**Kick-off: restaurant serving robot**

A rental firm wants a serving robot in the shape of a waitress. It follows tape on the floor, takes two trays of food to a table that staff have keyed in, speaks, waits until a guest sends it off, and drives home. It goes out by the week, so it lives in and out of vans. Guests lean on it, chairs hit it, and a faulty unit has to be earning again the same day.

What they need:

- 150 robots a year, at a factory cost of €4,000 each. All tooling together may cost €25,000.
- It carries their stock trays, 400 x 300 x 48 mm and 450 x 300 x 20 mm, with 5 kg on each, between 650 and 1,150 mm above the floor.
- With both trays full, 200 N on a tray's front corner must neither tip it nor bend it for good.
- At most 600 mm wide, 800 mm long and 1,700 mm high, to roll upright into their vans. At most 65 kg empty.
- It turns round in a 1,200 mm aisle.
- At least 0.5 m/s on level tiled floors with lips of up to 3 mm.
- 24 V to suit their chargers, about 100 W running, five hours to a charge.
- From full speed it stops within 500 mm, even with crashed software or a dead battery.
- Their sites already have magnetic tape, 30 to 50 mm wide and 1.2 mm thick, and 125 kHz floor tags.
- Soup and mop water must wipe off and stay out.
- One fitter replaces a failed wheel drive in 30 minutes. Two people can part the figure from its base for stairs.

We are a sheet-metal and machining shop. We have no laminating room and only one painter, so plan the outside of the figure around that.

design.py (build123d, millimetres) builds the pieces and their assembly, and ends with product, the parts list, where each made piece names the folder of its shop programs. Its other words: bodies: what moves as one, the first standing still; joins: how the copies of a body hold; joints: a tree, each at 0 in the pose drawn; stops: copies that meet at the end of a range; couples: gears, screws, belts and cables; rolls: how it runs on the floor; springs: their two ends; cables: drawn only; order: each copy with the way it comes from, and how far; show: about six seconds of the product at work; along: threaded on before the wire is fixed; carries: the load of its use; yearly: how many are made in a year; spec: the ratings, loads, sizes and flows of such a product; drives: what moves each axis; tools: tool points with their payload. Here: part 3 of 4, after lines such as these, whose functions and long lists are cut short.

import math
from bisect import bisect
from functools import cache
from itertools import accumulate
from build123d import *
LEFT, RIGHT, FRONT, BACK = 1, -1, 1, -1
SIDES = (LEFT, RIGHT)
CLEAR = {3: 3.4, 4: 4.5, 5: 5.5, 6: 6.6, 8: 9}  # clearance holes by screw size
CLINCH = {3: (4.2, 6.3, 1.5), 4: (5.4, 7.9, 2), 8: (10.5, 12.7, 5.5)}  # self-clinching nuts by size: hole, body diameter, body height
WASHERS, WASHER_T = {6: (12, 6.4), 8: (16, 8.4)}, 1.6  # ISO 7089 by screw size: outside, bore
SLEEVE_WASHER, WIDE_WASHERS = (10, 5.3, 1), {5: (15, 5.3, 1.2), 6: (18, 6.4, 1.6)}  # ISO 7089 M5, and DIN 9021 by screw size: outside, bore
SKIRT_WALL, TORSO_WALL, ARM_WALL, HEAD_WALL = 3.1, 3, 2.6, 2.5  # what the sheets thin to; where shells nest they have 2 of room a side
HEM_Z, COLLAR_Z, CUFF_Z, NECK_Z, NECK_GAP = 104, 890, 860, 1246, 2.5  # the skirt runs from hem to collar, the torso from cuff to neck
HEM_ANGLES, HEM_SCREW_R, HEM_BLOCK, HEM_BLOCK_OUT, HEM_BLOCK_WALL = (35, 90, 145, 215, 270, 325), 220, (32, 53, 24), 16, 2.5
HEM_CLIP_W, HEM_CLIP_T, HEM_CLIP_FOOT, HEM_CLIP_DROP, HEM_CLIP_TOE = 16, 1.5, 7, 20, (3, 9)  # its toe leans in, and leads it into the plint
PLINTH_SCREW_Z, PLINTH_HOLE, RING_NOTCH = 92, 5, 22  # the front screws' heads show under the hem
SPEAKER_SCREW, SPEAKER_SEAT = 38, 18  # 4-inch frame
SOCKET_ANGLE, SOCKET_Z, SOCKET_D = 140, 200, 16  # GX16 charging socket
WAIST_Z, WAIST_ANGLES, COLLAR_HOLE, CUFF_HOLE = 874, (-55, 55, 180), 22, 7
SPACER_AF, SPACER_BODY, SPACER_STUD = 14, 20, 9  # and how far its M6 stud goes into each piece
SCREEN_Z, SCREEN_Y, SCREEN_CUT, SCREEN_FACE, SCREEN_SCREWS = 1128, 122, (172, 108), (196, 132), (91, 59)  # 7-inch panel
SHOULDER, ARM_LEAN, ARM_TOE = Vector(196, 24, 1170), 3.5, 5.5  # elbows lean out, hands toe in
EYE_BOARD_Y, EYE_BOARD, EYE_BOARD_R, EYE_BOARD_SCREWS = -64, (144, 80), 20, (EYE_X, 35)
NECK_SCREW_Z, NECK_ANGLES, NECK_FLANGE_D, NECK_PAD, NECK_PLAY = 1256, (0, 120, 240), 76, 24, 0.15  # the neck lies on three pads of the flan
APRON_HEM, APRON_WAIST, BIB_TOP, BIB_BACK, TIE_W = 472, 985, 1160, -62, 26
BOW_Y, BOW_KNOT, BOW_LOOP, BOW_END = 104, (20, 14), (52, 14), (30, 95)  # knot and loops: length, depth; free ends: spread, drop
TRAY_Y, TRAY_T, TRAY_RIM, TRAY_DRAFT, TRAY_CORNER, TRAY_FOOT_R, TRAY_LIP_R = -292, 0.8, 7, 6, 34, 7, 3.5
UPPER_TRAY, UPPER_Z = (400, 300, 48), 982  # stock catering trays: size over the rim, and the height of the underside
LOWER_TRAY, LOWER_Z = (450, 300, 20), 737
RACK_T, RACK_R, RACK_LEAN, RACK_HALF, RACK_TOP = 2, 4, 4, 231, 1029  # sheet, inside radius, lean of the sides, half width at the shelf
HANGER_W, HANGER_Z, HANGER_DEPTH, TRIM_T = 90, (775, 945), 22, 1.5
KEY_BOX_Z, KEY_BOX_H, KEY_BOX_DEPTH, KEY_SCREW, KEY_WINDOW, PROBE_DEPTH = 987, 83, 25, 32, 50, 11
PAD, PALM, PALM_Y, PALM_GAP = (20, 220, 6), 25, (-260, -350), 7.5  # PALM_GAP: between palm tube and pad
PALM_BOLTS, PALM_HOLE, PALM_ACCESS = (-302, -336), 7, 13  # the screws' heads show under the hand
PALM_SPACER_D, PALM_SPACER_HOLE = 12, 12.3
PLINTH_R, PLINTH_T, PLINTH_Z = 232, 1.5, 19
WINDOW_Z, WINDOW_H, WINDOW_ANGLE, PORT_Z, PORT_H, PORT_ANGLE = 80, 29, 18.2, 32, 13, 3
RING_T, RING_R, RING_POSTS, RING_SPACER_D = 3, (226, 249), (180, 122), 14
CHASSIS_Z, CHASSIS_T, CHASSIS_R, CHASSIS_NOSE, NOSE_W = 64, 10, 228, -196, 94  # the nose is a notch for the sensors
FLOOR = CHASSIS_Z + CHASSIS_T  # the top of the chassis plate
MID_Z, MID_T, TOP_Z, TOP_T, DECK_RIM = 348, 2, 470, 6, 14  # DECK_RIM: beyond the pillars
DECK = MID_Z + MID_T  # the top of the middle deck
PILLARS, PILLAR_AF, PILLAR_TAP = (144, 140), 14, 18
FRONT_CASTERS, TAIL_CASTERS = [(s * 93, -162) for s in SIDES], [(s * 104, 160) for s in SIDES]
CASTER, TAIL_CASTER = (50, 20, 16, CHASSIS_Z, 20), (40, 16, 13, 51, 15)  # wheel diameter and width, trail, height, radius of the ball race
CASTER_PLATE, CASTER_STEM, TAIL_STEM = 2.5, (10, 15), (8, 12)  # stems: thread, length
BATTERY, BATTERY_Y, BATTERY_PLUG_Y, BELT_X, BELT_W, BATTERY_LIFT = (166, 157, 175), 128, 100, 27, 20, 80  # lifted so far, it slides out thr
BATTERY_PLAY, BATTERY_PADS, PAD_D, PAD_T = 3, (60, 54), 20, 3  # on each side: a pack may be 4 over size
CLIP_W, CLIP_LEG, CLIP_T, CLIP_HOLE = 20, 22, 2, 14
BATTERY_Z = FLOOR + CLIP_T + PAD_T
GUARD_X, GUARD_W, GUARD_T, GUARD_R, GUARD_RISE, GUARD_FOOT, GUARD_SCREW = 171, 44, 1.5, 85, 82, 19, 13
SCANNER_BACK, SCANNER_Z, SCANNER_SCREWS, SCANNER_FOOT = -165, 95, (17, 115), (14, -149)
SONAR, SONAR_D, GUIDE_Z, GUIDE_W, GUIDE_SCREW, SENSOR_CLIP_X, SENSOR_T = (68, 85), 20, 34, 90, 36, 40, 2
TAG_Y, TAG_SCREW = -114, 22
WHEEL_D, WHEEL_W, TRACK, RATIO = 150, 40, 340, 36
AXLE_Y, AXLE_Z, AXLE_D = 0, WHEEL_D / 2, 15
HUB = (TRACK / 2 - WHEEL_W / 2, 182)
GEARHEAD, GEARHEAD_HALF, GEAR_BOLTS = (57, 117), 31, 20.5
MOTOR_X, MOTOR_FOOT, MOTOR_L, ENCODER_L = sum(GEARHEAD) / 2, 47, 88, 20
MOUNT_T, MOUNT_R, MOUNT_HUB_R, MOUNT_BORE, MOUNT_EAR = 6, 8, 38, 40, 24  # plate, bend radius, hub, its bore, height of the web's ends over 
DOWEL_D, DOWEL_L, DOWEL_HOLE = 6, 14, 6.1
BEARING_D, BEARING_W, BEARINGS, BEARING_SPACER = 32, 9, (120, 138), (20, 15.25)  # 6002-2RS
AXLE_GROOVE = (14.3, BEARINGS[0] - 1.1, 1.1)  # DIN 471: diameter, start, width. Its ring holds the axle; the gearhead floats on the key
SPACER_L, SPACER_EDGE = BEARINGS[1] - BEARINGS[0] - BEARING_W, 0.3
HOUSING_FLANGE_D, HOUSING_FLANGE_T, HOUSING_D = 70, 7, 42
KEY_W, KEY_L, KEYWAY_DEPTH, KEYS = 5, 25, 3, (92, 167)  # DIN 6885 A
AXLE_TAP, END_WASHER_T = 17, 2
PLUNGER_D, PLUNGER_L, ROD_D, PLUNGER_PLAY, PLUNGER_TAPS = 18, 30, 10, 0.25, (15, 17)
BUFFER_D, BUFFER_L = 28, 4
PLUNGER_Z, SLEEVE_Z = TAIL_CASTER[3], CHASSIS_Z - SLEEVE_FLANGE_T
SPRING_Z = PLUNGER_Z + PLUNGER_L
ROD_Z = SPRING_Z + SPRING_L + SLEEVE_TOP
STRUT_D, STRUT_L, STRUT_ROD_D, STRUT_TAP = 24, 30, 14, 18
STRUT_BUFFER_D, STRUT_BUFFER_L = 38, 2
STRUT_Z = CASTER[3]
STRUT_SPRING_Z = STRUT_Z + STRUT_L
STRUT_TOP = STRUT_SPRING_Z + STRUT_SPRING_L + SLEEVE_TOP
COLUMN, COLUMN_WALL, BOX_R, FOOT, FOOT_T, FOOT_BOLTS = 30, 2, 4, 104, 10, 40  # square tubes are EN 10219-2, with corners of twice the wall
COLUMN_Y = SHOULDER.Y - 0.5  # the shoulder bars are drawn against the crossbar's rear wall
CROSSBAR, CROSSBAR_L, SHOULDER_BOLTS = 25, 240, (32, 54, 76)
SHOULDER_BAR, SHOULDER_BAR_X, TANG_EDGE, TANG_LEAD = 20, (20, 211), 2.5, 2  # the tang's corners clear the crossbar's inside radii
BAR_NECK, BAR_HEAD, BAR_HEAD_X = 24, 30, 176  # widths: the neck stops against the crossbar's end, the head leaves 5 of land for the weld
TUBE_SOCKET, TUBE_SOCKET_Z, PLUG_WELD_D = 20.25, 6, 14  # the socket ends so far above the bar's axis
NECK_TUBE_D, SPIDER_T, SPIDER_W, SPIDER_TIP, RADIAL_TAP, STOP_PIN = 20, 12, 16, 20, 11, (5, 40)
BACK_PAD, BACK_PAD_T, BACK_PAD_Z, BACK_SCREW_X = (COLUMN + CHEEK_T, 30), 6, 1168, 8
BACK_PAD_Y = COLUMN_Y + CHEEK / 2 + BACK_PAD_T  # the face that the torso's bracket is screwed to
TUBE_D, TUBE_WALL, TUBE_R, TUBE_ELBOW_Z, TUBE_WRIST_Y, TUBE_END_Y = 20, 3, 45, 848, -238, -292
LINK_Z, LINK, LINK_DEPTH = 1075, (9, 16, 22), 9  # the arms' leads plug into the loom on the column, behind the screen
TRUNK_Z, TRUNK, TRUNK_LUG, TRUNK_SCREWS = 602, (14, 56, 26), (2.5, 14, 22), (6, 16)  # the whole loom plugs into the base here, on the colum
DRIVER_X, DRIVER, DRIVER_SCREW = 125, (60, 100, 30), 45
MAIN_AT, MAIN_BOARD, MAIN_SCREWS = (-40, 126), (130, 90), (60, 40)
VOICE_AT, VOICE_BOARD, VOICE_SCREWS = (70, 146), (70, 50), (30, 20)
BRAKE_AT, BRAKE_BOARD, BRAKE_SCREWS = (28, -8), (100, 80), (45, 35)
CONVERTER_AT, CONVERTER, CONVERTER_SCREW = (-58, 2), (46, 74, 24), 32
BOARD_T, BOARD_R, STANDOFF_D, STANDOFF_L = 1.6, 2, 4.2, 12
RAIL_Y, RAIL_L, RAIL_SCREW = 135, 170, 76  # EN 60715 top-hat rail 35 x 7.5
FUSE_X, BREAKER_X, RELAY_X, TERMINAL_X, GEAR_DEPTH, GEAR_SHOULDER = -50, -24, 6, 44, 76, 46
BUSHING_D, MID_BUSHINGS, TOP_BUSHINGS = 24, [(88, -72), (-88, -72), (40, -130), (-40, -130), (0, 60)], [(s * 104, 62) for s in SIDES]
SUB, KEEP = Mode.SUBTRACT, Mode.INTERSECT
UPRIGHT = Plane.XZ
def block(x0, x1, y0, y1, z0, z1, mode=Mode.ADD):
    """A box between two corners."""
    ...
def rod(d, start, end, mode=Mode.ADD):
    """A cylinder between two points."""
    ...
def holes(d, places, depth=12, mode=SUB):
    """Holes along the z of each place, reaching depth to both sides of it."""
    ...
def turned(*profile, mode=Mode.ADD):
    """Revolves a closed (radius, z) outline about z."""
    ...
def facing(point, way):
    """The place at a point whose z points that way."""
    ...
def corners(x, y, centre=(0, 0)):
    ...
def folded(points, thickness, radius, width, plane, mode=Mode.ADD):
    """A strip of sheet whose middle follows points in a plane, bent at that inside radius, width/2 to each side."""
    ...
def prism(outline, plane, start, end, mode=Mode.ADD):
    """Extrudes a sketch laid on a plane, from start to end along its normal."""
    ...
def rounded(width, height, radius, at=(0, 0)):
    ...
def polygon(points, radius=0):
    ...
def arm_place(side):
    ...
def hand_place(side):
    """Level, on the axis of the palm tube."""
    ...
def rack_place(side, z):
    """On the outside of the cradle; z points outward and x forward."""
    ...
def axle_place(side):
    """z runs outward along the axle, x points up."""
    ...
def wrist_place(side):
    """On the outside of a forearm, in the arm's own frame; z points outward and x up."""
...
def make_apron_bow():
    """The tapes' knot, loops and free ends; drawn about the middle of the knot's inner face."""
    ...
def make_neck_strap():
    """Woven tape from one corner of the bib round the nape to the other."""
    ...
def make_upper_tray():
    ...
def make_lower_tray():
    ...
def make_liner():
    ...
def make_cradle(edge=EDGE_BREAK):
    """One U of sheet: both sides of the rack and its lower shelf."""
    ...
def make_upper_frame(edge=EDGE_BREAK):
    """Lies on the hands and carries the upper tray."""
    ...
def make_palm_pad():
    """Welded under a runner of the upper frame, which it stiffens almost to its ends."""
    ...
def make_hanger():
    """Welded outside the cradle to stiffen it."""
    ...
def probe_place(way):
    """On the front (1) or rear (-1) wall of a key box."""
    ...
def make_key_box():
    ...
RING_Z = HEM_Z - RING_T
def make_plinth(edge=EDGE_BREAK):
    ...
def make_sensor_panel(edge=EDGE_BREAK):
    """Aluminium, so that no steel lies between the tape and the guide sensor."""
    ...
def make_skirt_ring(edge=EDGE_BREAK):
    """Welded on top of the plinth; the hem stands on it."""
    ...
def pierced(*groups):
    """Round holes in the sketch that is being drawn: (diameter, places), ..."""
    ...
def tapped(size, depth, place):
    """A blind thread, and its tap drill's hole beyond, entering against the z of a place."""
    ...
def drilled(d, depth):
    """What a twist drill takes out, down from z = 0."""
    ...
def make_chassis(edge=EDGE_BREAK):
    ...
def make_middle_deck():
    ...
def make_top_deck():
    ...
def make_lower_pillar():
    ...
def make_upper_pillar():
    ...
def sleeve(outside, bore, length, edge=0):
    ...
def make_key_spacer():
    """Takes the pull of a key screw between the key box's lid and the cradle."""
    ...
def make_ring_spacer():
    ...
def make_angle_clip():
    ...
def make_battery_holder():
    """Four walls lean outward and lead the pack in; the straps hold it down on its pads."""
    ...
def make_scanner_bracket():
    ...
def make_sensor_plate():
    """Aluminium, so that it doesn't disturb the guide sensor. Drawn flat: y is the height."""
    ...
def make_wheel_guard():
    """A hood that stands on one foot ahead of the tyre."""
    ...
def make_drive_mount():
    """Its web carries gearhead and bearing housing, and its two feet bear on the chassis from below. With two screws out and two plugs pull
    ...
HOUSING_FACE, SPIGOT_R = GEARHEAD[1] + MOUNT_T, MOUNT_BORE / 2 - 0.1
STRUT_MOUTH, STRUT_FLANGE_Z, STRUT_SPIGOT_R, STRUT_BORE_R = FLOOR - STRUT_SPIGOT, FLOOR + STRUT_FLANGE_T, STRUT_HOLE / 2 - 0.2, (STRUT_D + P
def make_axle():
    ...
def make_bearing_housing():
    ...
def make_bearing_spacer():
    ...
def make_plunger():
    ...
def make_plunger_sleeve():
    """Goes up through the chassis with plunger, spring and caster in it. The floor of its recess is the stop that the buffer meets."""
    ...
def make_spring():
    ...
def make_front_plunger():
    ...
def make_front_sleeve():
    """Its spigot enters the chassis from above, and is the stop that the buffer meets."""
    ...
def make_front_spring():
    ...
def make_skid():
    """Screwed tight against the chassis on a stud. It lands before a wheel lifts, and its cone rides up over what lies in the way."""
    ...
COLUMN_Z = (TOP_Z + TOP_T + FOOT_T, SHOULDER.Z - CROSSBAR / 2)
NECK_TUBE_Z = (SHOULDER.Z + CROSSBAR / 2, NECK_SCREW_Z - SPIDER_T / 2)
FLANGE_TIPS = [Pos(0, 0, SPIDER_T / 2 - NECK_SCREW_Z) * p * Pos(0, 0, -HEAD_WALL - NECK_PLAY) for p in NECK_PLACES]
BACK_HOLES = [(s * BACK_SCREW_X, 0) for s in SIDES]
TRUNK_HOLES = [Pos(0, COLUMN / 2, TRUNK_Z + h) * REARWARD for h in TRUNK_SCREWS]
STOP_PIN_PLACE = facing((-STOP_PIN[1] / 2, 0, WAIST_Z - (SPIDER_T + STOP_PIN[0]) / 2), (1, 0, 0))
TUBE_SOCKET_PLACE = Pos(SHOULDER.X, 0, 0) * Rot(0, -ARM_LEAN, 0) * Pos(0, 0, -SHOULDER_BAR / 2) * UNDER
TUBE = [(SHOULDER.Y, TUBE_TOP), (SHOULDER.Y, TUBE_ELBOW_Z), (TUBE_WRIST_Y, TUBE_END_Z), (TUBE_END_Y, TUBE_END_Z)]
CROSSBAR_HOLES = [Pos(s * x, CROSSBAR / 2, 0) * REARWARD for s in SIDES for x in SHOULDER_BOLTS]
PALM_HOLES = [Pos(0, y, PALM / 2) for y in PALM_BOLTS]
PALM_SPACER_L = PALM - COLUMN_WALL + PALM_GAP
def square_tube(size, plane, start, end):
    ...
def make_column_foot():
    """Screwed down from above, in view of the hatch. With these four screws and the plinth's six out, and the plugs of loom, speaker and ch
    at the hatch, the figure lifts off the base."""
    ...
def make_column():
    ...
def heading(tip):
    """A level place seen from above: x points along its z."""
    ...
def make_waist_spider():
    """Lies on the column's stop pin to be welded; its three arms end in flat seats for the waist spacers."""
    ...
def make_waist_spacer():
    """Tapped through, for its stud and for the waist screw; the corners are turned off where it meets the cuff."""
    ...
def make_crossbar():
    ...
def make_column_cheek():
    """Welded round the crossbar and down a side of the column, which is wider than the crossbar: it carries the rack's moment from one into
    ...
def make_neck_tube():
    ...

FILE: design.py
def make_neck_flange():
    """The face is screwed against its front pad, and the back of the head against the other two."""
    with BuildPart() as flange:
        with BuildSketch():
            Circle(NECK_FLANGE_D / 2)
            for tip in map(Plane, FLANGE_TIPS):
                with BuildSketch(mode=Mode.PRIVATE) as pad:
                    Circle(math.hypot(tip.origin.X, tip.origin.Y))
                    with Locations(heading(tip)):
                        Rectangle(NECK_PAD, NECK_PAD, mode=KEEP)
                add(pad.sketch)
            pierced((30, [(0, -8)]), (12, [(0, COLUMN_Y)]))  # cable way and vent
        extrude(amount=SPIDER_T)
        for tip in FLANGE_TIPS:
            tapped(5, RADIAL_TAP, tip)
    return flange.part


def make_back_pad():
    """Welded across the cheeks' rear edges, and tapped afterward."""
    with BuildPart() as pad:
        prism(rounded(*BACK_PAD, 2), Plane.XY, 0, BACK_PAD_T)
        holes(5, BACK_HOLES)
    return pad.part

def make_shoulder_bar():
    """Its tang slides into the crossbar up to the neck. The arm tube bottoms in its socket, and is welded round the mouth and through the hole above.
    200 N on a tray's front corner, with the trays full, gives 200 MPa in the tube, of 355."""
    (start, end), half, stop, run = SHOULDER_BAR_X, SHOULDER_BAR / 2, CROSSBAR_L / 2, 2 * TANG_EDGE + 1
    with BuildPart() as bar:
        block(start, stop, -half, half, -half, half)
        block(stop, BAR_HEAD_X, -BAR_NECK / 2, BAR_NECK / 2, -half, half)
        block(BAR_HEAD_X, end, -BAR_HEAD / 2, BAR_HEAD / 2, -half, half)
        for s in SIDES:
            low = s * (half - TANG_EDGE - 1)
            for way in SIDES:  # the corner's chamfer, and its run-out in the neck
                prism(polygon([(low, way * (half + 1)), (low + s * run, way * (half + 1 - run)), (low + s * run, way * (half + 1))]), Plane.YZ, start - 1, stop, SUB)
                add(facing((stop, low, way * (half + 1)), (0, s, 0)) * Solid.make_cone(0, run, run), mode=SUB)
            prism(polygon([(start - 1, low), (start - 1 + run, low + s * run), (start - 1, low + s * run)]), Plane.XY, -half, half, SUB)
            prism(polygon([(start, s * (half - TANG_LEAD)), (start + TANG_LEAD, s * half), (start, s * half)]), UPRIGHT, -half, half, SUB)
        holes(6, [Pos(x, 0, 0) * REARWARD for x in SHOULDER_BOLTS])
        add(TUBE_SOCKET_PLACE * drilled(TUBE_SOCKET, half + TUBE_SOCKET_Z), mode=SUB)
        holes(PLUG_WELD_D, [TUBE_SOCKET_PLACE], 2 * SHOULDER_BAR)
    return bar.part


def make_arm_tube():
    with BuildPart() as tube:
        with BuildLine(Plane.YZ) as path:
            FilletPolyline(*TUBE, radius=TUBE_R)
        with BuildSketch(Plane((0, *TUBE[0]), z_dir=(0, 0, -1))):
            Circle(TUBE_D / 2)
            Circle(TUBE_D / 2 - TUBE_WALL, mode=SUB)
        sweep(path=path.wire())
    return tube.part


def make_palm_tube():
    with BuildPart() as tube:
        square_tube(PALM, UPRIGHT, -PALM_Y[0], -PALM_Y[1])
        holes(PALM_SPACER_HOLE, PALM_HOLES, 4)
        holes(PALM_HOLE, [p * Pos(0, 0, -PALM) for p in PALM_HOLES], 4)
    return tube.part


def make_palm_spacer():
    """Stands on the palm tube's floor and carries the rack above the hand."""
    return sleeve(PALM_SPACER_D, PALM_HOLE, PALM_SPACER_L, SPACER_EDGE)


# ---------------------------------------------------------------- circuit boards, bare
def board(size, screws, corner=BOARD_R):
    with BuildPart() as piece:
        with BuildSketch():
            RectangleRounded(*size, corner)
            pierced((3.2, corners(*screws)))
        extrude(amount=BOARD_T)
    return piece.part


def make_main_board():
    return board(MAIN_BOARD, MAIN_SCREWS)


def make_voice_board():
    return board(VOICE_BOARD, VOICE_SCREWS)


def make_brake_board():
    return board(BRAKE_BOARD, BRAKE_SCREWS)


def make_eye_board():
    return board(EYE_BOARD, EYE_BOARD_SCREWS, EYE_BOARD_R)


# ---------------------------------------------------------------- standard parts
def hexagon(across, z0, z1, mode=Mode.ADD):
    with BuildSketch(Plane.XY.offset(z0)) as outline:
        RegularPolygon(across / 2, 6, major_radius=False)
    extrude(outline.sketch, z1 - z0, mode=mode)


def cross_recess(d, top):
    for a, b in ((0.45 * d, 0.1 * d), (0.1 * d, 0.45 * d)):
        block(-a, a, -b, b, top - 0.5 * d, top, SUB)


@cache
def screw(name):
    """A screw by its standard's name; the head bears on z = 0 and the shank points to -z."""
    kind, size = name.split()
    d, length = map(float, size.lstrip("M").split("x"))
    r, key = d / 2, {3: 2, 4: 2.5, 5: 3, 6: 4, 8: 5}.get(d)
    shank = [(0, -length), (r - 0.12 * d, -length), (r, 0.12 * d - length)]
    with BuildPart() as piece:
        if kind == "ISO4762":
            head, key = {3: (5.5, 2.5), 4: (7, 3), 5: (8.5, 4), 6: (10, 5), 8: (13, 6)}[d]
            turned(*shank, (r, 0), (head / 2, 0), (head / 2, 0.9 * d), (head / 2 - 0.1 * d, d), (0, d))
            hexagon(key, 0.45 * d, d, SUB)
        elif kind == "ISO7380":
            head, high = {3: 5.7, 4: 7.6, 5: 9.5, 6: 10.5}[d], 0.55 * d
            turned(*shank, (r, 0), (head / 2, 0), (head / 2, 0.15 * high), (0.45 * head, 0.4 * high), (0.21 * head, high), (0, high))
            hexagon(key, 0.3 * high, high, SUB)
        else:
            point = [(0, -length), (0.1 * d, -length), (r, 0.8 * d - length)] if kind == "TAPPING" else shank
            turned(*point, (r, 0), (0.94 * d, 0), (0.94 * d, 0.42 * d), (0.58 * d, 0.8 * d), (0, 0.8 * d))
            cross_recess(d, 0.8 * d)
    return piece.part


def nut(d, across, high):
    with BuildPart() as piece:
        hexagon(across, 0, high)
        holes(d, [(0, 0, 0)], high)
    return piece.part


def lock_nut(d, across, high, overall):
    """ISO 10511, with its nylon ring."""
    with BuildPart() as piece:
        hexagon(across, 0, high)
        turned((0, high), (0.47 * across, high), (0.4 * across, overall), (0, overall))
        holes(d, [(0, 0, 0)], overall)
    return piece.part


def clinch_nut(d):
    hole, body, high = CLINCH[d]
    return stepped((hole, -0.9, 0), (body, 0, high), bore=d)


def snap_bushing(hole, sheet, bore):
    """Its flange lies on the sheet, and its barb springs out under it."""
    r, low = hole / 2 - 0.05, -sheet - 0.2
    with BuildPart() as piece:
        turned((bore / 2, 1.5), (r + 2, 1.5), (r + 2, 0), (r, 0), (r, low), (r + 0.55, low), (r - 0.3, low - 2.5), (bore / 2, low - 2.5))
    return piece.part


def stepped(*steps, bore=0):
    """A round part from its steps: (diameter, from z, to z), ..."""
    with BuildPart() as piece:
        for d, z0, z1 in steps:
            rod(d, (0, 0, z0), (0, 0, z1))
        if bore:
            holes(bore, [(0, 0, 0)], 200)
    return piece.part


def dowel(d, length):
    return turned_piece((0, 0), (0.4 * d, 0), (d / 2, 0.1 * d), (d / 2, length - 0.1 * d), (0.4 * d, length), (0, length))


def turned_piece(*profile):
    with BuildPart() as piece:
        turned(*profile)
    return piece.part


def make_axle_clip():
    """DIN 471, 15 x 1."""
    with BuildPart() as clip:
        turned((AXLE_GROOVE[0] / 2, 0), (9.4, 0), (9.4, 1), (AXLE_GROOVE[0] / 2, 1))
        with Locations((9.1, 2.6, 0.5), (9.1, -2.6, 0.5)):
            Cylinder(2, 1)
            Cylinder(0.85, 1, mode=SUB)
        block(0, 12, -0.8, 0.8, 0, 1, SUB)
    return clip.part


def make_key():
    with BuildPart() as key:
        with BuildSketch(Plane.YZ.offset(AXLE_D / 2 - KEYWAY_DEPTH)):
            SlotOverall(KEY_L, KEY_W, rotation=90)
        extrude(amount=KEY_W)
    return key.part


def keyed_bore():
    """15 H7 with a DIN 6885 keyway."""
    rod(AXLE_D + 0.03, (0, 0, 0), (0, 0, 200), SUB)
    block(0, AXLE_D / 2 + 2.3, -KEY_W / 2 - 0.01, KEY_W / 2 + 0.01, 0, 200, SUB)


# ---------------------------------------------------------------- bought units
def along_motor(d, x0, x1, mode=Mode.ADD):
    rod(d, (x0, 0, MOTOR_X), (x1, 0, MOTOR_X), mode)


MOTOR_TOP = MOTOR_FOOT + MOTOR_L


def make_gearhead():
    with BuildPart() as case:
        prism(rounded(2 * GEARHEAD_HALF + 8, 2 * GEARHEAD_HALF, 6, (4, 0)), Plane.XY, *GEARHEAD)
        prism(rounded(60, 60, 5, (0, MOTOR_X)), Plane.YZ, GEARHEAD_HALF, MOTOR_FOOT)
        rod(51, (0, 0, GEARHEAD[0] + 7), (0, 0, GEARHEAD[1] - 7), SUB)
        rod(25.1, (0, 0, GEARHEAD[0]), (0, 0, GEARHEAD[1]), SUB)  # output bearings and lip seals
        along_motor(34, 10, MOTOR_FOOT, SUB)
        holes(5, [(x, y, GEARHEAD[1]) for x, y in corners(GEAR_BOLTS, GEAR_BOLTS)], 14)
    return case.part


def make_gearhead_output():
    with BuildPart() as shaft:
        rod(25, (0, 0, GEARHEAD[0]), (0, 0, GEARHEAD[1]))
        rod(20.4, (0, 0, GEARHEAD[0] - 1), (0, 0, GEARHEAD[1] + 1))
        rod(49, (0, 0, GEARHEAD[0] + 7.1), (0, 0, MOTOR_X - 9.5))  # crown wheel
        keyed_bore()
    return shaft.part


def make_motor_stator():
    with BuildPart() as motor:
        prism(rounded(60, 60, 5, (0, MOTOR_X)), Plane.YZ, MOTOR_FOOT, MOTOR_FOOT + 7)
        along_motor(58, MOTOR_FOOT, MOTOR_TOP)
        for y, z in corners(24.7, 24.7, (0, MOTOR_X)):
            rod(7, (MOTOR_FOOT, y, z), (MOTOR_FOOT + 11, y, z))  # flange screws
        along_motor(31, MOTOR_FOOT + 10, MOTOR_TOP - 10, SUB)
        for x in (MOTOR_FOOT + 10, MOTOR_TOP - 20):
            along_motor(52, x, x + 10, SUB)  # room for the end windings and Hall sensors
        along_motor(8.1, MOTOR_FOOT, MOTOR_TOP, SUB)
    return motor.part


def make_motor_rotor():
    with BuildPart() as rotor:
        along_motor(8, 20, MOTOR_TOP + 12)
        along_motor(18, 14, 27)  # pinion
        along_motor(14, MOTOR_FOOT + 10.1, MOTOR_TOP - 10.1)
        along_motor(30, MOTOR_FOOT + 20, MOTOR_TOP - 20)  # magnets
        along_motor(30, MOTOR_TOP + 8, MOTOR_TOP + 9)  # 500-line disc
    return rotor.part


def make_encoder():
    with BuildPart() as case:
        along_motor(44, MOTOR_TOP, MOTOR_TOP + ENCODER_L)
        along_motor(38, MOTOR_TOP, MOTOR_TOP + ENCODER_L - 3, SUB)
    return case.part


def make_wheel_hub():
    x0, x1 = HUB[0], HUB[0] + WHEEL_W
    with BuildPart() as hub:
        turned((0, x0), (17, x0), (17, x0 + 14), (56, x0 + 14), (56, x0), (61, x0), (61, x1), (56, x1), (56, x0 + 21), (17, x0 + 21), (17, HUB[1]), (0, HUB[1]))
        with Locations((0, 0, x0 + 17)), PolarLocations(37, 6):
            Cylinder(10, 20, mode=SUB)
        keyed_bore()
    return hub.part


def make_tyre():
    with BuildPart() as tyre:
        turned((61, HUB[0]), (WHEEL_D / 2, HUB[0]), (WHEEL_D / 2, HUB[0] + WHEEL_W), (61, HUB[0] + WHEEL_W))
        fillet([e for e in tyre.edges().filter_by(GeomType.CIRCLE) if e.radius > 70], 6)
    return tyre.part


def caster_stem(size, thread_size):
    race, height, (d, length) = size[0] + 2, size[3], thread_size
    return stepped((2 * size[4], height - CASTER_PLATE, height), (10, race - 1, height), (13, race - 1.4, race - 0.1), (d, height, height + length))


def caster_fork(d, width, trail, height, radius):
    race, top, cheek = d + 2, height - CASTER_PLATE - 0.05, width / 2 + 2
    with BuildPart() as fork:
        turned((5.05, race), (radius, race), (radius, top - 3), (radius - 3, top), (5.05, top))  # ball race
        leg = polygon([(-0.7 * radius, race + 3), (trail - 7, d / 2 - 7), (trail + 8, d / 2 - 7), (trail + 8, d / 2 + 9), (0.7 * radius, race + 3)], 2)
        for s in SIDES:
            prism(leg, Plane.YZ, s * cheek - 1, s * cheek + 1)
        rod(6, (-cheek - 2, trail, d / 2), (cheek + 2, trail, d / 2))
    return fork.part


def caster_wheel(d, width, trail):
    across = lambda size, half, mode=Mode.ADD: rod(size, (-half, trail, d / 2), (half, trail, d / 2), mode)
    with BuildPart() as wheel:
        across(d, width / 2)
        fillet(wheel.edges().filter_by(GeomType.CIRCLE), 4)
        across(14, width / 2 + 0.9)
        across(6.1, width, SUB)
    return wheel.part


def make_battery():
    with BuildPart() as pack:
        prism(rounded(*BATTERY[:2], 5), Plane.XY, 0, BATTERY[2])
        prism(rounded(24, 14, 3, (0, BATTERY_PLUG_Y - BATTERY_Y)), Plane.XY, BATTERY[2], BATTERY[2] + 6)  # XT60 socket
    return pack.part


def make_battery_strap():
    high = BATTERY_Z + BATTERY[2] - CHASSIS_Z
    z = CHASSIS_Z + high / 2
    with BuildPart() as strap:
        prism(rounded(BATTERY[1] + 3, high + 3, 1.6, (0, z)), Plane.YZ, -BELT_W / 2, BELT_W / 2)
        prism(rounded(BATTERY[1], high, 0.1, (0, z)), Plane.YZ, -BELT_W / 2, BELT_W / 2, SUB)
    return strap.part


def make_scanner():
    with BuildPart() as scanner:
        prism(rounded(50, 50, 4, (0, SCANNER_BACK - 25)), Plane.XY, SCANNER_Z, SCANNER_Z + 40)
        rod(40, (0, SCANNER_BACK - 25, SCANNER_Z - 30), (0, SCANNER_BACK - 25, SCANNER_Z))
        holes(3, [Pos(s * SCANNER_SCREWS[0], SCANNER_BACK, SCANNER_SCREWS[1]) * FORWARD for s in SIDES], 6)
    return scanner.part


def make_guide_sensor():
    with BuildPart() as bar:
        prism(rounded(GUIDE_W, 17, 2, (0, GUIDE_Z)), Plane.XY, SENSOR_T, SENSOR_T + 18)
        prism(rounded(22, 11, 1, (0, PORT_Z)), Plane.XY, SENSOR_T + 18, SENSOR_T + 32)  # its lamp window, behind the panel's small port
        holes(CLEAR[3], GUIDE_SCREWS, 25)
    return bar.part


def make_tag_reader():
    with BuildPart() as reader:
        prism(rounded(60, 56, 6), Plane.XY, -34, 0)
        holes(4, [(s * TAG_SCREW, 0, 0) for s in SIDES], 8)
    return reader.part


def flanged_unit(size, screw_y, fins):
    """A cased unit between two mounting lugs."""
    w, long, high = size
    with BuildPart() as unit:
        prism(rounded(w, long, 3), Plane.XY, 0, 3)
        prism(rounded(w, 2 * screw_y - 12, 2), Plane.XY, 3, high)
        for k in range(fins):
            block(-w, w, (k - fins / 2) * 6 + 1.5, (k - fins / 2) * 6 + 4.5, high - 5, high, SUB)
        holes(CLEAR[4], [(0, s * screw_y, 0) for s in SIDES], 4)
    return unit.part


def make_rail():
    with BuildPart() as rail:
        folded([(-17.5, 7), (-13, 7), (-13, 0.5), (13, 0.5), (13, 7), (17.5, 7)], 1, 0.8, RAIL_L, Plane.YZ)
        holes(CLEAR[4], [(s * RAIL_SCREW, 0, 0) for s in SIDES])
    return rail.part


def rail_unit(width, nose):
    """Modular switchgear; its sprung foot clips under the rail's lips."""
    with BuildPart() as unit:
        block(-width / 2, width / 2, -GEAR_DEPTH / 2, GEAR_DEPTH / 2, 3, GEAR_SHOULDER)
        block(-width / 2, width / 2, -22, 22, GEAR_SHOULDER, nose)
        block(-width / 4, width / 4, -4, 8, nose, nose + 6)
        prism(polygon([(17.6, 7.5), (-17.6, 7.5), (-17.6, 6.45), (-17, 6.45), (-19, 3), (19, 3), (17, 6.45), (17.6, 6.45)]), Plane.YZ, -width, width, SUB)
    return unit.part


def make_screen():
    with BuildPart() as screen:
        prism(rounded(*SCREEN_FACE, 8), Plane.XY, 0, 4)
        prism(rounded(154, 86, 1), Plane.XY, 3, 4, SUB)
        prism(rounded(SCREEN_CUT[0] - 2, SCREEN_CUT[1] - 2, 6), Plane.XY, -30, 0)
        holes(CLEAR[3], corners(*SCREEN_SCREWS))
    return screen.part


def make_stop_button():
    with BuildPart() as button:
        turned((0, -48), (10, -48), (10, -18), (11, -18), (11, 0), (15, 0), (15, 7), (9, 7), (9, 14), (20, 14), (20, 21), (14, 26), (0, 28))
    return button.part


def make_speaker():
    with BuildPart() as speaker:
        turned((0, -8), (14, -12), (46, 0), (60, 0), (60, -1.5), (47, -1.5), (24, -20), (30, -20), (30, -38), (0, -38))
        holes(4, corners(SPEAKER_SCREW, SPEAKER_SCREW), 2)
    return speaker.part


def make_touch_key():
    with BuildPart() as key:
        prism(rounded(84, 82, 4), Plane.XY, 0, 8)
        prism(rounded(KEY_WINDOW - 1, KEY_WINDOW - 1, 4), Plane.XY, -12, 0)
        with Locations(*[(0, v * KEY_SCREW, 8) for v in SIDES]):
            CounterBoreHole(CLEAR[4] / 2, 4, 5)
    return key.part


def make_probe():
    with BuildPart() as probe:
        prism(rounded(33, 12, 5.9), Plane.XY, 0, 2.5)
        rod(8, (0, 0, -14), (0, 0, 0))
    return probe.part


def make_rack_plug():
    """IEC 61076-2-104, M8, four poles, angled."""
    with BuildPart() as plug:
        rod(10, (0, 0, 2.5), (0, 0, 18))
        rod(8, (0, 0, 13.5), (20, 0, 13.5))
        holes(8, [(0, 0, 2.5)], 6.5)
    return plug.part


def wire_socket(size):
    """The plug's barbs latch in a window in each broad wall."""
    deep, wide, long = size
    with BuildPart() as socket:
        block(0, deep, -wide / 2, wide / 2, 0, long)
        block(1, deep - 1, 1 - wide / 2, wide / 2 - 1, long - LINK_DEPTH, long, SUB)
        block(0, deep, -2.5, 2.5, long - 6, long - 2, SUB)
    return socket.part


def wire_plug(size):
    deep, wide, long = size
    with BuildPart() as plug:
        block(1.05, deep - 1.05, 1.05 - wide / 2, wide / 2 - 1.05, long - LINK_DEPTH, long + 9)
        prism(polygon([(1.05, long - 5.5), (deep - 1.05, long - 5.5), (deep - 0.6, long - 2.05), (0.6, long - 2.05)]), UPRIGHT, -2, 2)
    return plug.part


def make_trunk_socket():
    """Hangs mouth down from its lug."""
    body = wire_socket(TRUNK)
    with BuildPart() as socket:
        add(body)
        block(0, TRUNK_LUG[0], -TRUNK_LUG[1] / 2, TRUNK_LUG[1] / 2, -TRUNK_LUG[2], 0)
        holes(CLEAR[3], [facing((0, 0, -h), (1, 0, 0)) for h in TRUNK_SCREWS])
    return socket.part


def make_loom_tie():
    with BuildPart() as tie:
        prism(rounded(COLUMN + 2.4, COLUMN + 13, 3.4), Plane.XY, 0, 5)
        prism(rounded(COLUMN, COLUMN + 10.6, 2.2), Plane.XY, 0, 5, SUB)
    return tie.part


# ---------------------------------------------------------------- assembly
def at(places, z):
    return [Pos(x, y, z) for x, y in places]


SENSOR_PLACE = Pos(0, CHASSIS_NOSE, 0) * FORWARD
BOARD_Z, BRAKE_Z = TOP_Z + STANDOFF_L, MID_Z + STANDOFF_L
STANDOFFS = at(TOP_STANDOFFS, TOP_Z) + at(MID_STANDOFFS, MID_Z)
TRUNK_PLACE = Plane((0, COLUMN_Y + COLUMN / 2, TRUNK_Z), x_dir=(0, 1, 0), z_dir=(0, 0, -1)).location
DRIVE_PLACES = [axle_place(s) for s in SIDES]
KEY_BOXES = [rack_place(s, KEY_BOX_Z) for s in SIDES]
HUB_ENDS = [p * Pos(0, 0, HUB[1]) for p in DRIVE_PLACES]
WRISTS = [arm_place(s) * wrist_place(s) for s in SIDES]
LINKS = [Pos(s * COLUMN / 2, COLUMN_Y, LINK_Z) * Rot(0, 0, 90 - 90 * s) for s in SIDES]
PALM_PLACES = [hand_place(s) * p * Pos(0, 0, -PALM) for s in SIDES for p in PALM_HOLES]
LOOM_TIES = (720, 785)

if __name__ == "__main__":
    mount, mount_dowel, plunger, plunger_sleeve, spring = make_drive_mount(), dowel(DOWEL_D, DOWEL_L), make_plunger(), make_plunger_sleeve(), make_spring()
    housing, spacer, axle, key, guard, clip = make_bearing_housing(), make_bearing_spacer(), make_axle(), make_key(), make_wheel_guard(), make_angle_clip()
    gearhead, output, stator, rotor, encoder = make_gearhead(), make_gearhead_output(), make_motor_stator(), make_motor_rotor(), make_encoder()
    hub, tyre, front_stem, tail_stem = make_wheel_hub(), make_tyre(), caster_stem(CASTER, CASTER_STEM), caster_stem(TAIL_CASTER, TAIL_STEM)
    front_plunger, front_sleeve, front_spring, skid, hem_clip = make_front_plunger(), make_front_sleeve(), make_front_spring(), make_skid(), make_hem_clip()
    front_buffer, sleeve_washer, shell_washer = sleeve(STRUT_BUFFER_D, STRUT_D - 0.3, STRUT_BUFFER_L), sleeve(*SLEEVE_WASHER), sleeve(*WIDE_WASHERS[5])
    front_fork, front_wheel, tail_fork, tail_wheel = caster_fork(*CASTER), caster_wheel(*CASTER[:3]), caster_fork(*TAIL_CASTER), caster_wheel(*TAIL_CASTER[:3])
    lower_pillar, upper_pillar, ring_spacer, hem_block = make_lower_pillar(), make_upper_pillar(), make_ring_spacer(), make_hem_block()
    shoulder_bar, arm_tube, palm_tube, palm_spacer, palm_pad = make_shoulder_bar(), make_arm_tube(), make_palm_tube(), make_palm_spacer(), make_palm_pad()
    skirt_strip, upper_arm_strip, crook_strip, elbow_strip = make_skirt_strip(), make_upper_arm_strip(), make_crook_strip(), make_elbow_strip()
    cheek, waist_spacer, cuff_washer, battery_pad = make_column_cheek(), make_waist_spacer(), sleeve(*WIDE_WASHERS[6]), stepped((PAD_D, -PAD_T, 0))
    wrist_socket, wrist_nut, rack_plug, loom_socket, arm_plug = stepped((8, -9, 8.5), (11, 0, 2)), nut(8, 10, 2.5), make_rack_plug(), wire_socket(LINK), wire_plug(LINK)
    hanger, key_box, key_spacer, touch_key, probe = make_hanger(), make_key_box(), make_key_spacer(), make_touch_key(), make_probe()
    axle_clip, battery_strap, loom_tie, driver = make_axle_clip(), make_battery_strap(), make_loom_tie(), flanged_unit(DRIVER, DRIVER_SCREW, 0)
    inner_ring, outer_ring = sleeve(20.4, AXLE_D, BEARING_W), sleeve(BEARING_D, 21, BEARING_W, 0.3)
    buffer, end_washer, thin_nut = sleeve(BUFFER_D, PLUNGER_D - 0.3, BUFFER_L), sleeve(22, CLEAR[6], END_WASHER_T), nut(8, 13, 4)
    stud, waist_stud, standoff, foot_nut = stepped((8, -30, 0)), stepped((6, -2 * SPACER_STUD, 0)), sleeve(STANDOFF_D, 3, STANDOFF_L), clinch_nut(8)
    bushing, top_bushing, box_bushing = snap_bushing(BUSHING_D, MID_T, BUSHING_D - 3), snap_bushing(BUSHING_D, TOP_T, BUSHING_D - 3), snap_bushing(8.4, TRIM_T, 5.6)
    panel_nut, sheet_nut, ring_washer, mount_washer = clinch_nut(3), clinch_nut(4), sleeve(*WASHERS[6], WASHER_T), sleeve(*WASHERS[8], WASHER_T)
    insert = stepped((6, -8, -0.05), (9, -SKIRT_WALL - 1.1, -SKIRT_WALL - 0.1), bore=4)
    sonar, switch_nut, guide_nut, key_nut = stepped((SONAR_D, 0, 16), (8, -10, 0)), nut(22, 26, 3), lock_nut(3, 5.5, 2.4, 4), lock_nut(4, 7, 3.2, 5)
    assembly = Compound(children=[
        Pos(0, 0, CHASSIS_Z) * make_chassis(),  # Chassis-1
        *[p * front_stem for p in at(FRONT_CASTERS, 0)],  # Caster stem
        *[p * front_fork for p in at(FRONT_CASTERS, 0)],  # Caster fork
        *[p * front_wheel for p in at(FRONT_CASTERS, 0)],  # Caster wheel
        *[p * front_plunger for p in at(FRONT_CASTERS, 0)],  # Front plunger
        *[p * front_buffer for p in at(FRONT_CASTERS, STRUT_Z)],  # Front buffer
        *[p * front_spring for p in at(FRONT_CASTERS, STRUT_SPRING_Z)],  # Front spring
        *[p * front_sleeve for p in at(FRONT_CASTERS, 0)],  # Front sleeve
        *[p * sleeve_washer for p in at(CASTER_SCREWS, STRUT_FLANGE_Z)],  # Caster washer
        *[p * screw("ISO4762 M5x16") for p in at(CASTER_SCREWS, STRUT_FLANGE_Z + SLEEVE_WASHER[2])],  # Caster screw
        *[p * stud for p in at(SKIDS, FLOOR)],  # Skid stud
        *[p * skid for p in at(SKIDS, 0)],  # Skid
        *[p * tail_stem for p in at(TAIL_CASTERS, 0)],  # Tail stem
        *[p * tail_fork for p in at(TAIL_CASTERS, 0)],  # Tail fork
        *[p * tail_wheel for p in at(TAIL_CASTERS, 0)],  # Tail wheel
        *[p * plunger for p in at(TAIL_CASTERS, 0)],  # Plunger
        *[p * buffer for p in at(TAIL_CASTERS, PLUNGER_Z)],  # Buffer
        *[p * spring for p in at(TAIL_CASTERS, SPRING_Z)],  # Spring
        *[p * plunger_sleeve for p in at(TAIL_CASTERS, 0)],  # Plunger sleeve
        *[p * screw("ISO7380 M6x16") for p in at(TAIL_CASTERS, ROD_Z + END_WASHER_T) + at(FRONT_CASTERS, STRUT_TOP + END_WASHER_T)],  # Plunger screw
        *[p * UNDER * screw("ISO7380 M4x12") for p in at(SLEEVE_SCREWS, SLEEVE_Z)],  # Sleeve screw
        *[Pos(0, AXLE_Y, 0) * Rot(0, 0, 90 - 90 * s) * mount for s in SIDES],  # Drive mount
        *[p * mount_dowel for p in at(MOUNT_DOWELS, CHASSIS_Z - MOUNT_T)],  # Mount dowel
        *[p * UNDER * mount_washer for p in at(MOUNT_SCREWS, CHASSIS_Z - MOUNT_T)],  # Mount washer
        *[p * UNDER * screw("ISO4762 M8x16") for p in at(MOUNT_SCREWS, CHASSIS_Z - MOUNT_T - WASHER_T)],  # Mount screw
        *[p * housing for p in DRIVE_PLACES],  # Bearing housing
        *[p * Pos(0, 0, z) * outer_ring for p in DRIVE_PLACES for z in BEARINGS],  # Bearing outer ring
        *[p * Pos(0, 0, z) * inner_ring for p in DRIVE_PLACES for z in BEARINGS],  # Bearing inner ring
        *[p * Pos(0, 0, BEARINGS[0] + BEARING_W) * spacer for p in DRIVE_PLACES],  # Bearing spacer
        *[p * axle for p in DRIVE_PLACES],  # Axle
        *[p * Pos(0, 0, BEARINGS[0] - 1) * axle_clip for p in DRIVE_PLACES],  # Axle clip
        *[p * Pos(0, 0, z) * key for p in DRIVE_PLACES for z in KEYS],  # Key
        *[p * gearhead for p in DRIVE_PLACES],  # Gearhead
        *[p * output for p in DRIVE_PLACES],  # Gearhead output
        *[p * stator for p in DRIVE_PLACES],  # Motor stator
        *[p * rotor for p in DRIVE_PLACES],  # Motor rotor
        *[p * encoder for p in DRIVE_PLACES],  # Encoder
        *[p * q * screw("ISO4762 M5x25") for p in DRIVE_PLACES for q in at(corners(GEAR_BOLTS, GEAR_BOLTS), HOUSING_FACE + HOUSING_FLANGE_T)],  # Housing screw
        *[p * hub for p in DRIVE_PLACES],  # Wheel hub
        *[p * tyre for p in DRIVE_PLACES],  # Tyre
        *[p * end_washer for p in HUB_ENDS + at(TAIL_CASTERS, ROD_Z) + at(FRONT_CASTERS, STRUT_TOP)],  # End washer
        *[p * Pos(0, 0, END_WASHER_T) * screw("ISO7380 M6x16") for p in HUB_ENDS],  # Axle screw
        *[Pos(s * GUARD_X, AXLE_Y, FLOOR) * guard for s in SIDES],  # Wheel guard
        *[p * screw("ISO7380 M4x8") for p in at(GUARD_SCREWS, FLOOR + GUARD_T)],  # Guard screw
        *[p * clip for p in SENSOR_CLIPS],  # Angle clip
        *[p * Pos(0, CLIP_T, CLIP_HOLE) * REARWARD * sheet_nut for p in SENSOR_CLIPS],  # Clip nut
        *[p * screw("ISO7380 M4x8") for p in at(CLIP_SCREWS + BRACKET_SCREWS + BATTERY_SCREWS, FLOOR + CLIP_T)],  # Clip screw
        Pos(0, BATTERY_Y, FLOOR) * make_battery_holder(),  # Battery holder-1
        *[p * battery_pad for p in at(corners(*BATTERY_PADS, (0, BATTERY_Y)), BATTERY_Z)],  # Battery pad
        Pos(0, BATTERY_Y, BATTERY_Z) * make_battery(),  # Battery-1
        *[Pos(s * BELT_X, BATTERY_Y, 0) * battery_strap for s in SIDES],  # Battery strap
        Pos(0, SCANNER_BACK, FLOOR) * make_scanner_bracket(),  # Scanner bracket-1
        make_scanner(),  # Scanner-1
        *[Pos(s * SCANNER_SCREWS[0], SCANNER_BACK + CLIP_T, SCANNER_SCREWS[1]) * REARWARD * screw("ISO7045 M3x6") for s in SIDES],  # Scanner screw
        SENSOR_PLACE * make_sensor_plate(),  # Sensor plate-1
        *[SENSOR_PLACE * Pos(s * SENSOR_CLIP_X, FLOOR + CLIP_HOLE, SENSOR_T) * screw("ISO7380 M4x6") for s in SIDES],  # Sensor plate screw
        *[SENSOR_PLACE * Pos(s * SONAR[0], SONAR[1], SENSOR_T) * sonar for s in SIDES],  # Ultrasonic sensor
        *[SENSOR_PLACE * Pos(s * SONAR[0], SONAR[1], 0) * UNDER * thin_nut for s in SIDES],  # Sensor nut
        SENSOR_PLACE * make_guide_sensor(),  # Guide sensor-1
        *[SENSOR_PLACE * p * screw("ISO4762 M3x25") for p in at(GUIDE_SCREWS, SENSOR_T + 18)],  # Guide screw
        *[SENSOR_PLACE * p * UNDER * guide_nut for p in at(GUIDE_SCREWS, 0)],  # Guide nut
        Pos(0, TAG_Y, CHASSIS_Z) * make_tag_reader(),  # Tag reader-1
        *[p * screw("ISO7380 M4x16") for p in at(TAG_SCREWS, FLOOR)],  # Tag screw
        *[p * ring_spacer for p in at(corners(*RING_POSTS), FLOOR)],  # Ring spacer
        make_plinth(),  # Plinth-1
        Pos(0, 0, RING_Z) * make_skirt_ring(),  # Skirt ring-1
        *[p * ring_washer for p in at(corners(*RING_POSTS), HEM_Z)],  # Ring washer
        *[p * screw("ISO4762 M6x40") for p in at(corners(*RING_POSTS), HEM_Z + WASHER_T)],  # Ring screw
        make_sensor_panel(),  # Sensor panel-1
        *[p * Pos(0, 0, -PLINTH_T) * UNDER * panel_nut for p in PANEL_PLACES],  # Panel nut
        *[p * Pos(0, 0, PLINTH_T) * screw("ISO7380 M3x5") for p in PANEL_PLACES],  # Panel screw

        *[p * lower_pillar for p in at(corners(*PILLARS), FLOOR)],  # Lower pillar
        *[p * stud for p in at(corners(*PILLARS), MID_Z + MID_T / 2 + 15)],  # Pillar stud
        *[p * upper_pillar for p in at(corners(*PILLARS), DECK)],  # Upper pillar
        *[p * screw("ISO4762 M8x20") for p in [q * UNDER for q in at(corners(*PILLARS), CHASSIS_Z)] + at(corners(*PILLARS), TOP_Z + TOP_T)],  # Pillar screw
        Pos(0, 0, MID_Z) * make_middle_deck(),  # Middle deck-1
        Pos(0, 0, TOP_Z) * make_top_deck(),  # Top deck-1
        *[p * bushing for p in at(MID_BUSHINGS, DECK)],  # Cable bushing
        *[p * top_bushing for p in at(TOP_BUSHINGS, TOP_Z + TOP_T)],  # Top bushing
        *[p * UNDER * sheet_nut for p in at(DECK_NUTS, MID_Z)],  # Deck nut
        *[p * standoff for p in STANDOFFS],  # Standoff
        Pos(*MAIN_AT, BOARD_Z) * make_main_board(),  # Main board-1
        Pos(*VOICE_AT, BOARD_Z) * make_voice_board(),  # Voice board-1
        Pos(*BRAKE_AT, BRAKE_Z) * make_brake_board(),  # Brake board-1
        *[p * Pos(0, 0, STANDOFF_L + BOARD_T) * screw("ISO7045 M3x6") for p in STANDOFFS],  # Board screw
        *[Pos(s * DRIVER_X, 0, DECK) * driver for s in SIDES],  # Motor driver
        Pos(*CONVERTER_AT, DECK) * flanged_unit(CONVERTER, CONVERTER_SCREW, 7),  # Converter-1
        Pos(0, RAIL_Y, DECK) * make_rail(),  # Rail-1
        *[p * screw("ISO7380 M4x8") for p in at(UNIT_SCREWS, DECK + 3)],  # Deck screw
        *[p * screw("ISO7380 M4x6") for p in at(RAIL_SCREWS, DECK + 1)],  # Rail screw
        Pos(FUSE_X, RAIL_Y, DECK) * rail_unit(18, 58),  # Fuse-1
        Pos(BREAKER_X, RAIL_Y, DECK) * rail_unit(18, 68),  # Breaker-1
        Pos(RELAY_X, RAIL_Y, DECK) * rail_unit(27, 64),  # Relay-1
        Pos(TERMINAL_X, RAIL_Y, DECK) * rail_unit(40, GEAR_SHOULDER + 2),  # Terminal block-1
        Pos(0, COLUMN_Y, TOP_Z + TOP_T) * make_column_foot(),  # Column foot-1
        *[p * UNDER * foot_nut for p in at(FOOT_SCREWS, TOP_Z)],  # Foot nut
        *[p * screw("ISO4762 M8x25") for p in at(FOOT_SCREWS, COLUMN_Z[0])],  # Foot screw
        Pos(0, COLUMN_Y, 0) * make_column(),  # Column-1
        Pos(0, COLUMN_Y, 0) * STOP_PIN_PLACE * dowel(*STOP_PIN),  # Stop pin-1
        Pos(0, 0, WAIST_Z - SPIDER_T / 2) * make_waist_spider(),  # Waist spider-1
        Pos(0, COLUMN_Y, SHOULDER.Z) * make_crossbar(),  # Crossbar-1
        *[Plane((s * COLUMN / 2, COLUMN_Y, SHOULDER.Z), x_dir=(0, s, 0), z_dir=(s, 0, 0)).location * cheek for s in SIDES],  # Column cheek
        Pos(0, BACK_PAD_Y - BACK_PAD_T, BACK_PAD_Z) * REARWARD * make_back_pad(),  # Back pad-1
        Pos(0, COLUMN_Y, NECK_TUBE_Z[0]) * make_neck_tube(),  # Neck tube-1
        Pos(0, 0, NECK_TUBE_Z[1]) * make_neck_flange(),  # Neck flange-1
        *[Pos(0, COLUMN_Y, z) * loom_tie for z in LOOM_TIES],  # Loom tie
        *[p * loom_socket for p in LINKS],  # Loom socket
        *[p * arm_plug for p in LINKS],  # Arm plug
        TRUNK_PLACE * make_trunk_socket(),  # Trunk socket-1
        TRUNK_PLACE * wire_plug(TRUNK),  # Trunk plug-1
        *[Pos(0, COLUMN_Y + TRUNK_LUG[0], 0) * p * screw("ISO7045 M3x6") for p in TRUNK_HOLES],  # Trunk screw
        *[p * Pos(0, 0, SPACER_STUD - SPACER_BODY) * waist_stud for p in WAIST_PLACES],  # Waist stud
        *[p * Pos(0, 0, -SPACER_BODY) * waist_spacer for p in WAIST_PLACES],  # Waist spacer
        make_skirt_front(),  # Skirt front-1
        make_skirt_back(),  # Skirt back-1
        *[Rot(0, 0, 90 - 90 * s) * skirt_strip for s in SIDES],  # Skirt strip
        *[p * hem_block for p in HEM_PLACES],  # Hem block
        *[p * hem_clip for p in HEM_PLACES],  # Hem clip
        *[radial(a, HEM_CLIP_R - HEM_CLIP_T, PLINTH_SCREW_Z) * UNDER * sheet_nut for a in HEM_ANGLES],  # Hem nut
        *[p * Pos(0, 0, -HEM_CLIP_T) * UNDER * screw("TAPPING 4.2x13") for p in HEM_PLACES],  # Hem screw
        *[p * screw("ISO7380 M4x8") for p in PLINTH_PLACES],  # Plinth screw
        SPEAKER_PLACE * make_speaker_ring(),  # Speaker ring-1
        SPEAKER_PLACE * make_speaker_membrane(),  # Speaker membrane-1
        SPEAKER_PLACE * make_speaker(),  # Speaker-1
        *[SPEAKER_PLACE * p * UNDER * screw("TAPPING 3.5x9.5") for p in at(corners(SPEAKER_SCREW, SPEAKER_SCREW), -1.5)],  # Speaker screw
        SOCKET_PLACE * stepped((19, 0, 6), (SOCKET_D, -14, 0)),  # Charging socket-1
        SOCKET_PLACE * Pos(0, 0, -SKIRT_WALL - 0.25) * UNDER * nut(SOCKET_D, 19, 3),  # Socket nut-1
        *[p * insert for p in HATCH_PLACES],  # Hatch insert
        make_hatch(),  # Hatch-1
        *[p * Pos(0, 0, HATCH_LIFT) * screw("ISO7380 M4x10") for p in HATCH_PLACES],  # Hatch screw
        make_torso_front(),  # Torso front-1
        make_torso_back(),  # Torso back-1
        make_left_torso_strip(),  # Left torso strip-1
        make_right_torso_strip(),  # Right torso strip-1
        make_torso_bracket(),  # Torso bracket-1
        *[p * shell_washer for p in NECK_PLACES + BACK_PLACES],  # Shell washer
        *[p * Pos(0, 0, WIDE_WASHERS[5][2]) * screw("ISO7380 M5x16") for p in BACK_PLACES],  # Back screw
        *[p * Pos(0, 0, CUFF_SEAT) * cuff_washer for p in WAIST_PLACES],  # Waist washer
        *[p * Pos(0, 0, CUFF_SEAT + WIDE_WASHERS[6][2]) * screw("ISO7380 M6x12") for p in WAIST_PLACES],  # Waist screw
        SCREEN_PLACE * make_screen_bezel(),  # Screen bezel-1
        SCREEN_PLACE * make_screen(),  # Touch screen-1
        *[SCREEN_PLACE * p * screw("TAPPING 2.9x13") for p in at(corners(*SCREEN_SCREWS), 4)],  # Screen screw
        POWER_PLACE * stepped((25, 0, 2), (16, 0, 3), (22, -18, 0), (18, -36, 0)),  # Power switch-1
        STOP_PLACE * make_stop_button(),  # Stop button-1
        *[p * Pos(0, 0, -TORSO_WALL - 0.45) * UNDER * switch_nut for p in (POWER_PLACE, STOP_PLACE)],  # Switch nut
        *[Pos(0, SHOULDER.Y, SHOULDER.Z) * Rot(0, 0, 90 - 90 * s) * shoulder_bar for s in SIDES],  # Shoulder bar
        *[Pos(0, COLUMN_Y, SHOULDER.Z) * p * screw("ISO4762 M6x20") for p in CROSSBAR_HOLES],  # Shoulder screw
        *[arm_place(s) * arm_tube for s in SIDES],  # Arm tube
        *[hand_place(s) * palm_tube for s in SIDES],  # Palm tube
        arm_place(LEFT) * make_left_arm_outer(),  # Left arm outer-1
        arm_place(LEFT) * make_left_arm_inner(),  # Left arm inner-1
        arm_place(RIGHT) * make_right_arm_outer(),  # Right arm outer-1
        arm_place(RIGHT) * make_right_arm_inner(),  # Right arm inner-1
        make_left_shoulder(),  # Left shoulder-1
        make_right_shoulder(),  # Right shoulder-1
        *[arm_place(s) * upper_arm_strip for s in SIDES],  # Upper arm strip
        *[arm_place(s) * crook_strip for s in SIDES],  # Crook strip
        *[arm_place(s) * elbow_strip for s in SIDES],  # Elbow strip
        hand_place(LEFT) * make_left_hand(),  # Left hand-1
        hand_place(RIGHT) * make_right_hand(),  # Right hand-1
        *[p * Pos(0, 0, COLUMN_WALL) * palm_spacer for p in PALM_PLACES],  # Palm spacer
        *[p * wrist_socket for p in WRISTS],  # Wrist socket
        *[p * Pos(0, 0, -ARM_WALL - 0.5) * UNDER * wrist_nut for p in WRISTS],  # Wrist nut
        *[p * rack_plug for p in WRISTS],  # Rack plug
        make_face_shell(),  # Face shell-1
        make_head_back(),  # Head back-1
        make_left_head_lug(),  # Left head lug-1
        make_right_head_lug(),  # Right head lug-1
        *[p * screw("TAPPING 2.9x9.5") for p in LUG_PLACES],  # Head screw
        make_visor(),  # Visor-1
        make_left_eye(),  # Left eye-1
        make_right_eye(),  # Right eye-1
        make_left_pupil(),  # Left pupil-1
        make_right_pupil(),  # Right pupil-1
        EYE_BOARD_PLACE * make_eye_board(),  # Eye board-1
        *[EYE_BOARD_PLACE * p * UNDER * screw("TAPPING 2.9x9.5") for p in at(corners(*EYE_BOARD_SCREWS), 0)],  # Eye board screw
        *[p * Pos(0, 0, WIDE_WASHERS[5][2]) * screw("ISO7380 M5x12") for p in NECK_PLACES],  # Neck screw
        Pos(0, TRAY_Y, 0) * make_cradle(),  # Cradle-1
        Pos(0, TRAY_Y, 0) * make_upper_frame(),  # Upper frame-1
        *[p * palm_pad for p in PAD_PLACES],  # Palm pad
        *[p * UNDER * screw("ISO7380 M6x40") for p in PALM_PLACES],  # Palm screw
        *[rack_place(s, sum(HANGER_Z) / 2) * hanger for s in SIDES],  # Hanger
        *[p * key_spacer for p in KEY_PLACES],  # Key spacer
        *[p * key_box for p in KEY_BOXES],  # Key box
        *[p * Pos(0, 0, KEY_BOX_DEPTH) * touch_key for p in KEY_BOXES],  # Touch key
        *[p * Pos(0, 0, KEY_BOX_DEPTH + 3) * screw("ISO4762 M4x35") for p in KEY_PLACES],  # Key screw
        *[p * Pos(0, 0, -RACK_T) * UNDER * key_nut for p in KEY_PLACES],  # Key nut
        *[p * probe_place(1) * probe for p in KEY_BOXES],  # Infrared probe
        *[p * probe_place(1) * Pos(0, 0, -TRIM_T) * UNDER * thin_nut for p in KEY_BOXES],  # Probe nut
        *[p * probe_place(-1) * box_bushing for p in KEY_BOXES],  # Box bushing
        Pos(0, TRAY_Y, UPPER_Z) * make_upper_tray(),  # Upper tray-1
        Pos(0, TRAY_Y, LOWER_Z) * make_lower_tray(),  # Lower tray-1
        Pos(0, TRAY_Y, LOWER_Z + TRAY_T) * make_liner(),  # Liner-1
        make_apron_skirt(),  # Apron skirt-1
        make_apron_bib(),  # Apron bib-1
        make_apron_tie(),  # Apron tie-1
        Pos(0, BOW_Y, APRON_WAIST - TIE_W / 2) * make_apron_bow(),  # Apron bow-1
        make_neck_strap(),  # Neck strap-1
        make_scarf(),  # Scarf-1
        make_wig(),  # Wig-1
    ])


# ---------------------------------------------------------------- product
UP, DOWN, AHEAD, ASTERN = [0, 0, 1], [0, 0, -1], [0, -1, 0], [0, 1, 0]
WHITE, CREAM, FRAME, ORANGE, STAINLESS = "#f2f0ea paint", "#d9d5bd paint", "dark grey paint", "#f08c00 fabric", "stainless steel 304"
S235, S355, DC01, TURNING, ALUMINIUM = "mild steel S235", "structural steel S355", "steel DC01", "free-cutting steel 11SMnPb30", "aluminium 6061-T6"
GEARMOTOR = "brushless DC motor 24 V 60 W 3000 rpm with Hall sensors, 500-line encoder and right-angle hollow-shaft gearbox 36:1"
WHEEL, FRONT_CASTER = "drive wheel 150 x 40, rubber on aluminium, bore 15 with keyway", "swivel caster 50 mm, 64 high, polyurethane, stem M10 x 15, 40 kg"
STEM_CASTER = "swivel caster 40 mm, 51 high, polyurethane, stem M8 x 12, 25 kg"
BIB_APRON = "sewn polyester bib apron 700 x 650, hemmed, with neck strap and two waist ties"
APRON_PARTS = {"Apron skirt": 80, "Apron bib": 18, "Apron tie": 6, "Apron bow": 6, "Neck strap": 5}  # grams
SIDE_NAMES = ("left", "right")


def copies(name, *numbers):
    return [f"{name}-{n}" for n in numbers]


def run(name, last, first=1):
    return copies(name, *range(first, last + 1))


def made(material, finish, *names, **more):
    return {n: {"folder": n.lower().replace(" ", "_"), "material": material, "finish": finish, **more} for n in names}


def bought(name, finish, material, grams, *threads):
    return {"bought": name, "finish": finish, "material": material, "grams": grams, **({"threads": list(threads)} if threads else {})}


def thread(d, pitch, start, end, male=False):
    return {"male": male, "d": d, "pitch": pitch, "from": list(start), "to": list(end)}


PIECES = {
    **made(S235, FRAME, "Chassis", "Middle deck", "Top deck", "Drive mount", "Column foot", "Column", "Waist spider", "Crossbar", "Column cheek",
           "Back pad", "Neck tube", "Neck flange", "Palm tube"),
    **made(S355, FRAME, "Shoulder bar", "Arm tube"),
    **made(DC01, "zinc steel", "Angle clip", "Battery holder", "Scanner bracket", "Wheel guard", "Hem clip"),
    **made(DC01, CREAM, "Plinth"),
    **made("aluminium 5052-H32", CREAM, "Sensor panel"),
    **made(S235, CREAM, "Skirt ring"),
    **made(TURNING, "zinc steel", "Lower pillar", "Upper pillar", "Plunger", "Front plunger", "Waist spacer"),
    **made("steel C45", "blackened steel", "Axle"),
    **made(ALUMINIUM, "aluminium", "Bearing housing", "Ring spacer", "Key spacer", "Palm spacer"),
    **made(TURNING, "blackened steel", "Bearing spacer"),
    **made("aluminium 5052-H32", "aluminium", "Sensor plate"),
    **made("acetal (POM)", "white plastic", "Plunger sleeve"),
    **made("acetal (POM)", "black plastic", "Front sleeve", "Skid"),
    **made("spring steel", "spring steel", "Spring", "Front spring"),
    **made("ABS", WHITE, "Skirt front", "Skirt back", "Hatch", "Torso front", "Torso back", "Left arm outer", "Left arm inner", "Right arm outer", "Right arm inner",
           "Face shell", "Head back"),
    **made("PA12", WHITE, "Left shoulder", "Right shoulder", "Left hand", "Right hand"),
    **made("PA12", "white plastic", "Speaker ring", "Left head lug", "Right head lug", "Left torso strip", "Right torso strip", "Upper arm strip", "Crook strip", "Elbow strip",
           "Torso bracket"),
    **made("ABS", "white plastic", "Hem block", "Skirt strip"),
    **made("PA12", "black paint", "Screen bezel"),
    **made("acrylic", "#120d10 plastic", "Visor"),
    **made("resin", "#ff1414 plastic", "Left eye", "Right eye"),
    **made("resin", "#120d10 plastic", "Left pupil", "Right pupil"),
    **made(STAINLESS, STAINLESS, "Cradle", "Upper frame", "Palm pad", "Hanger", "Key box"),
    **made("HDPE", "#121e78 plastic", "Liner"),
    **made("FR4", "green", "Main board", "Voice board", "Brake board"),
    **made("FR4", "black", "Eye board"),
    **{part: bought(BIB_APRON, ORANGE, "fabric", grams) for part, grams in APRON_PARTS.items()},
    "Upper tray": bought("stainless catering tray 400 x 300 x 48 with a beaded rim", STAINLESS, STAINLESS, 1140),
    "Lower tray": bought("stainless catering tray 450 x 300 x 20 with a beaded rim", STAINLESS, STAINLESS, 1040),
    "Scarf": bought("polyester neck scarf 500 x 500", "#f5c238 fabric", "fabric", 25),
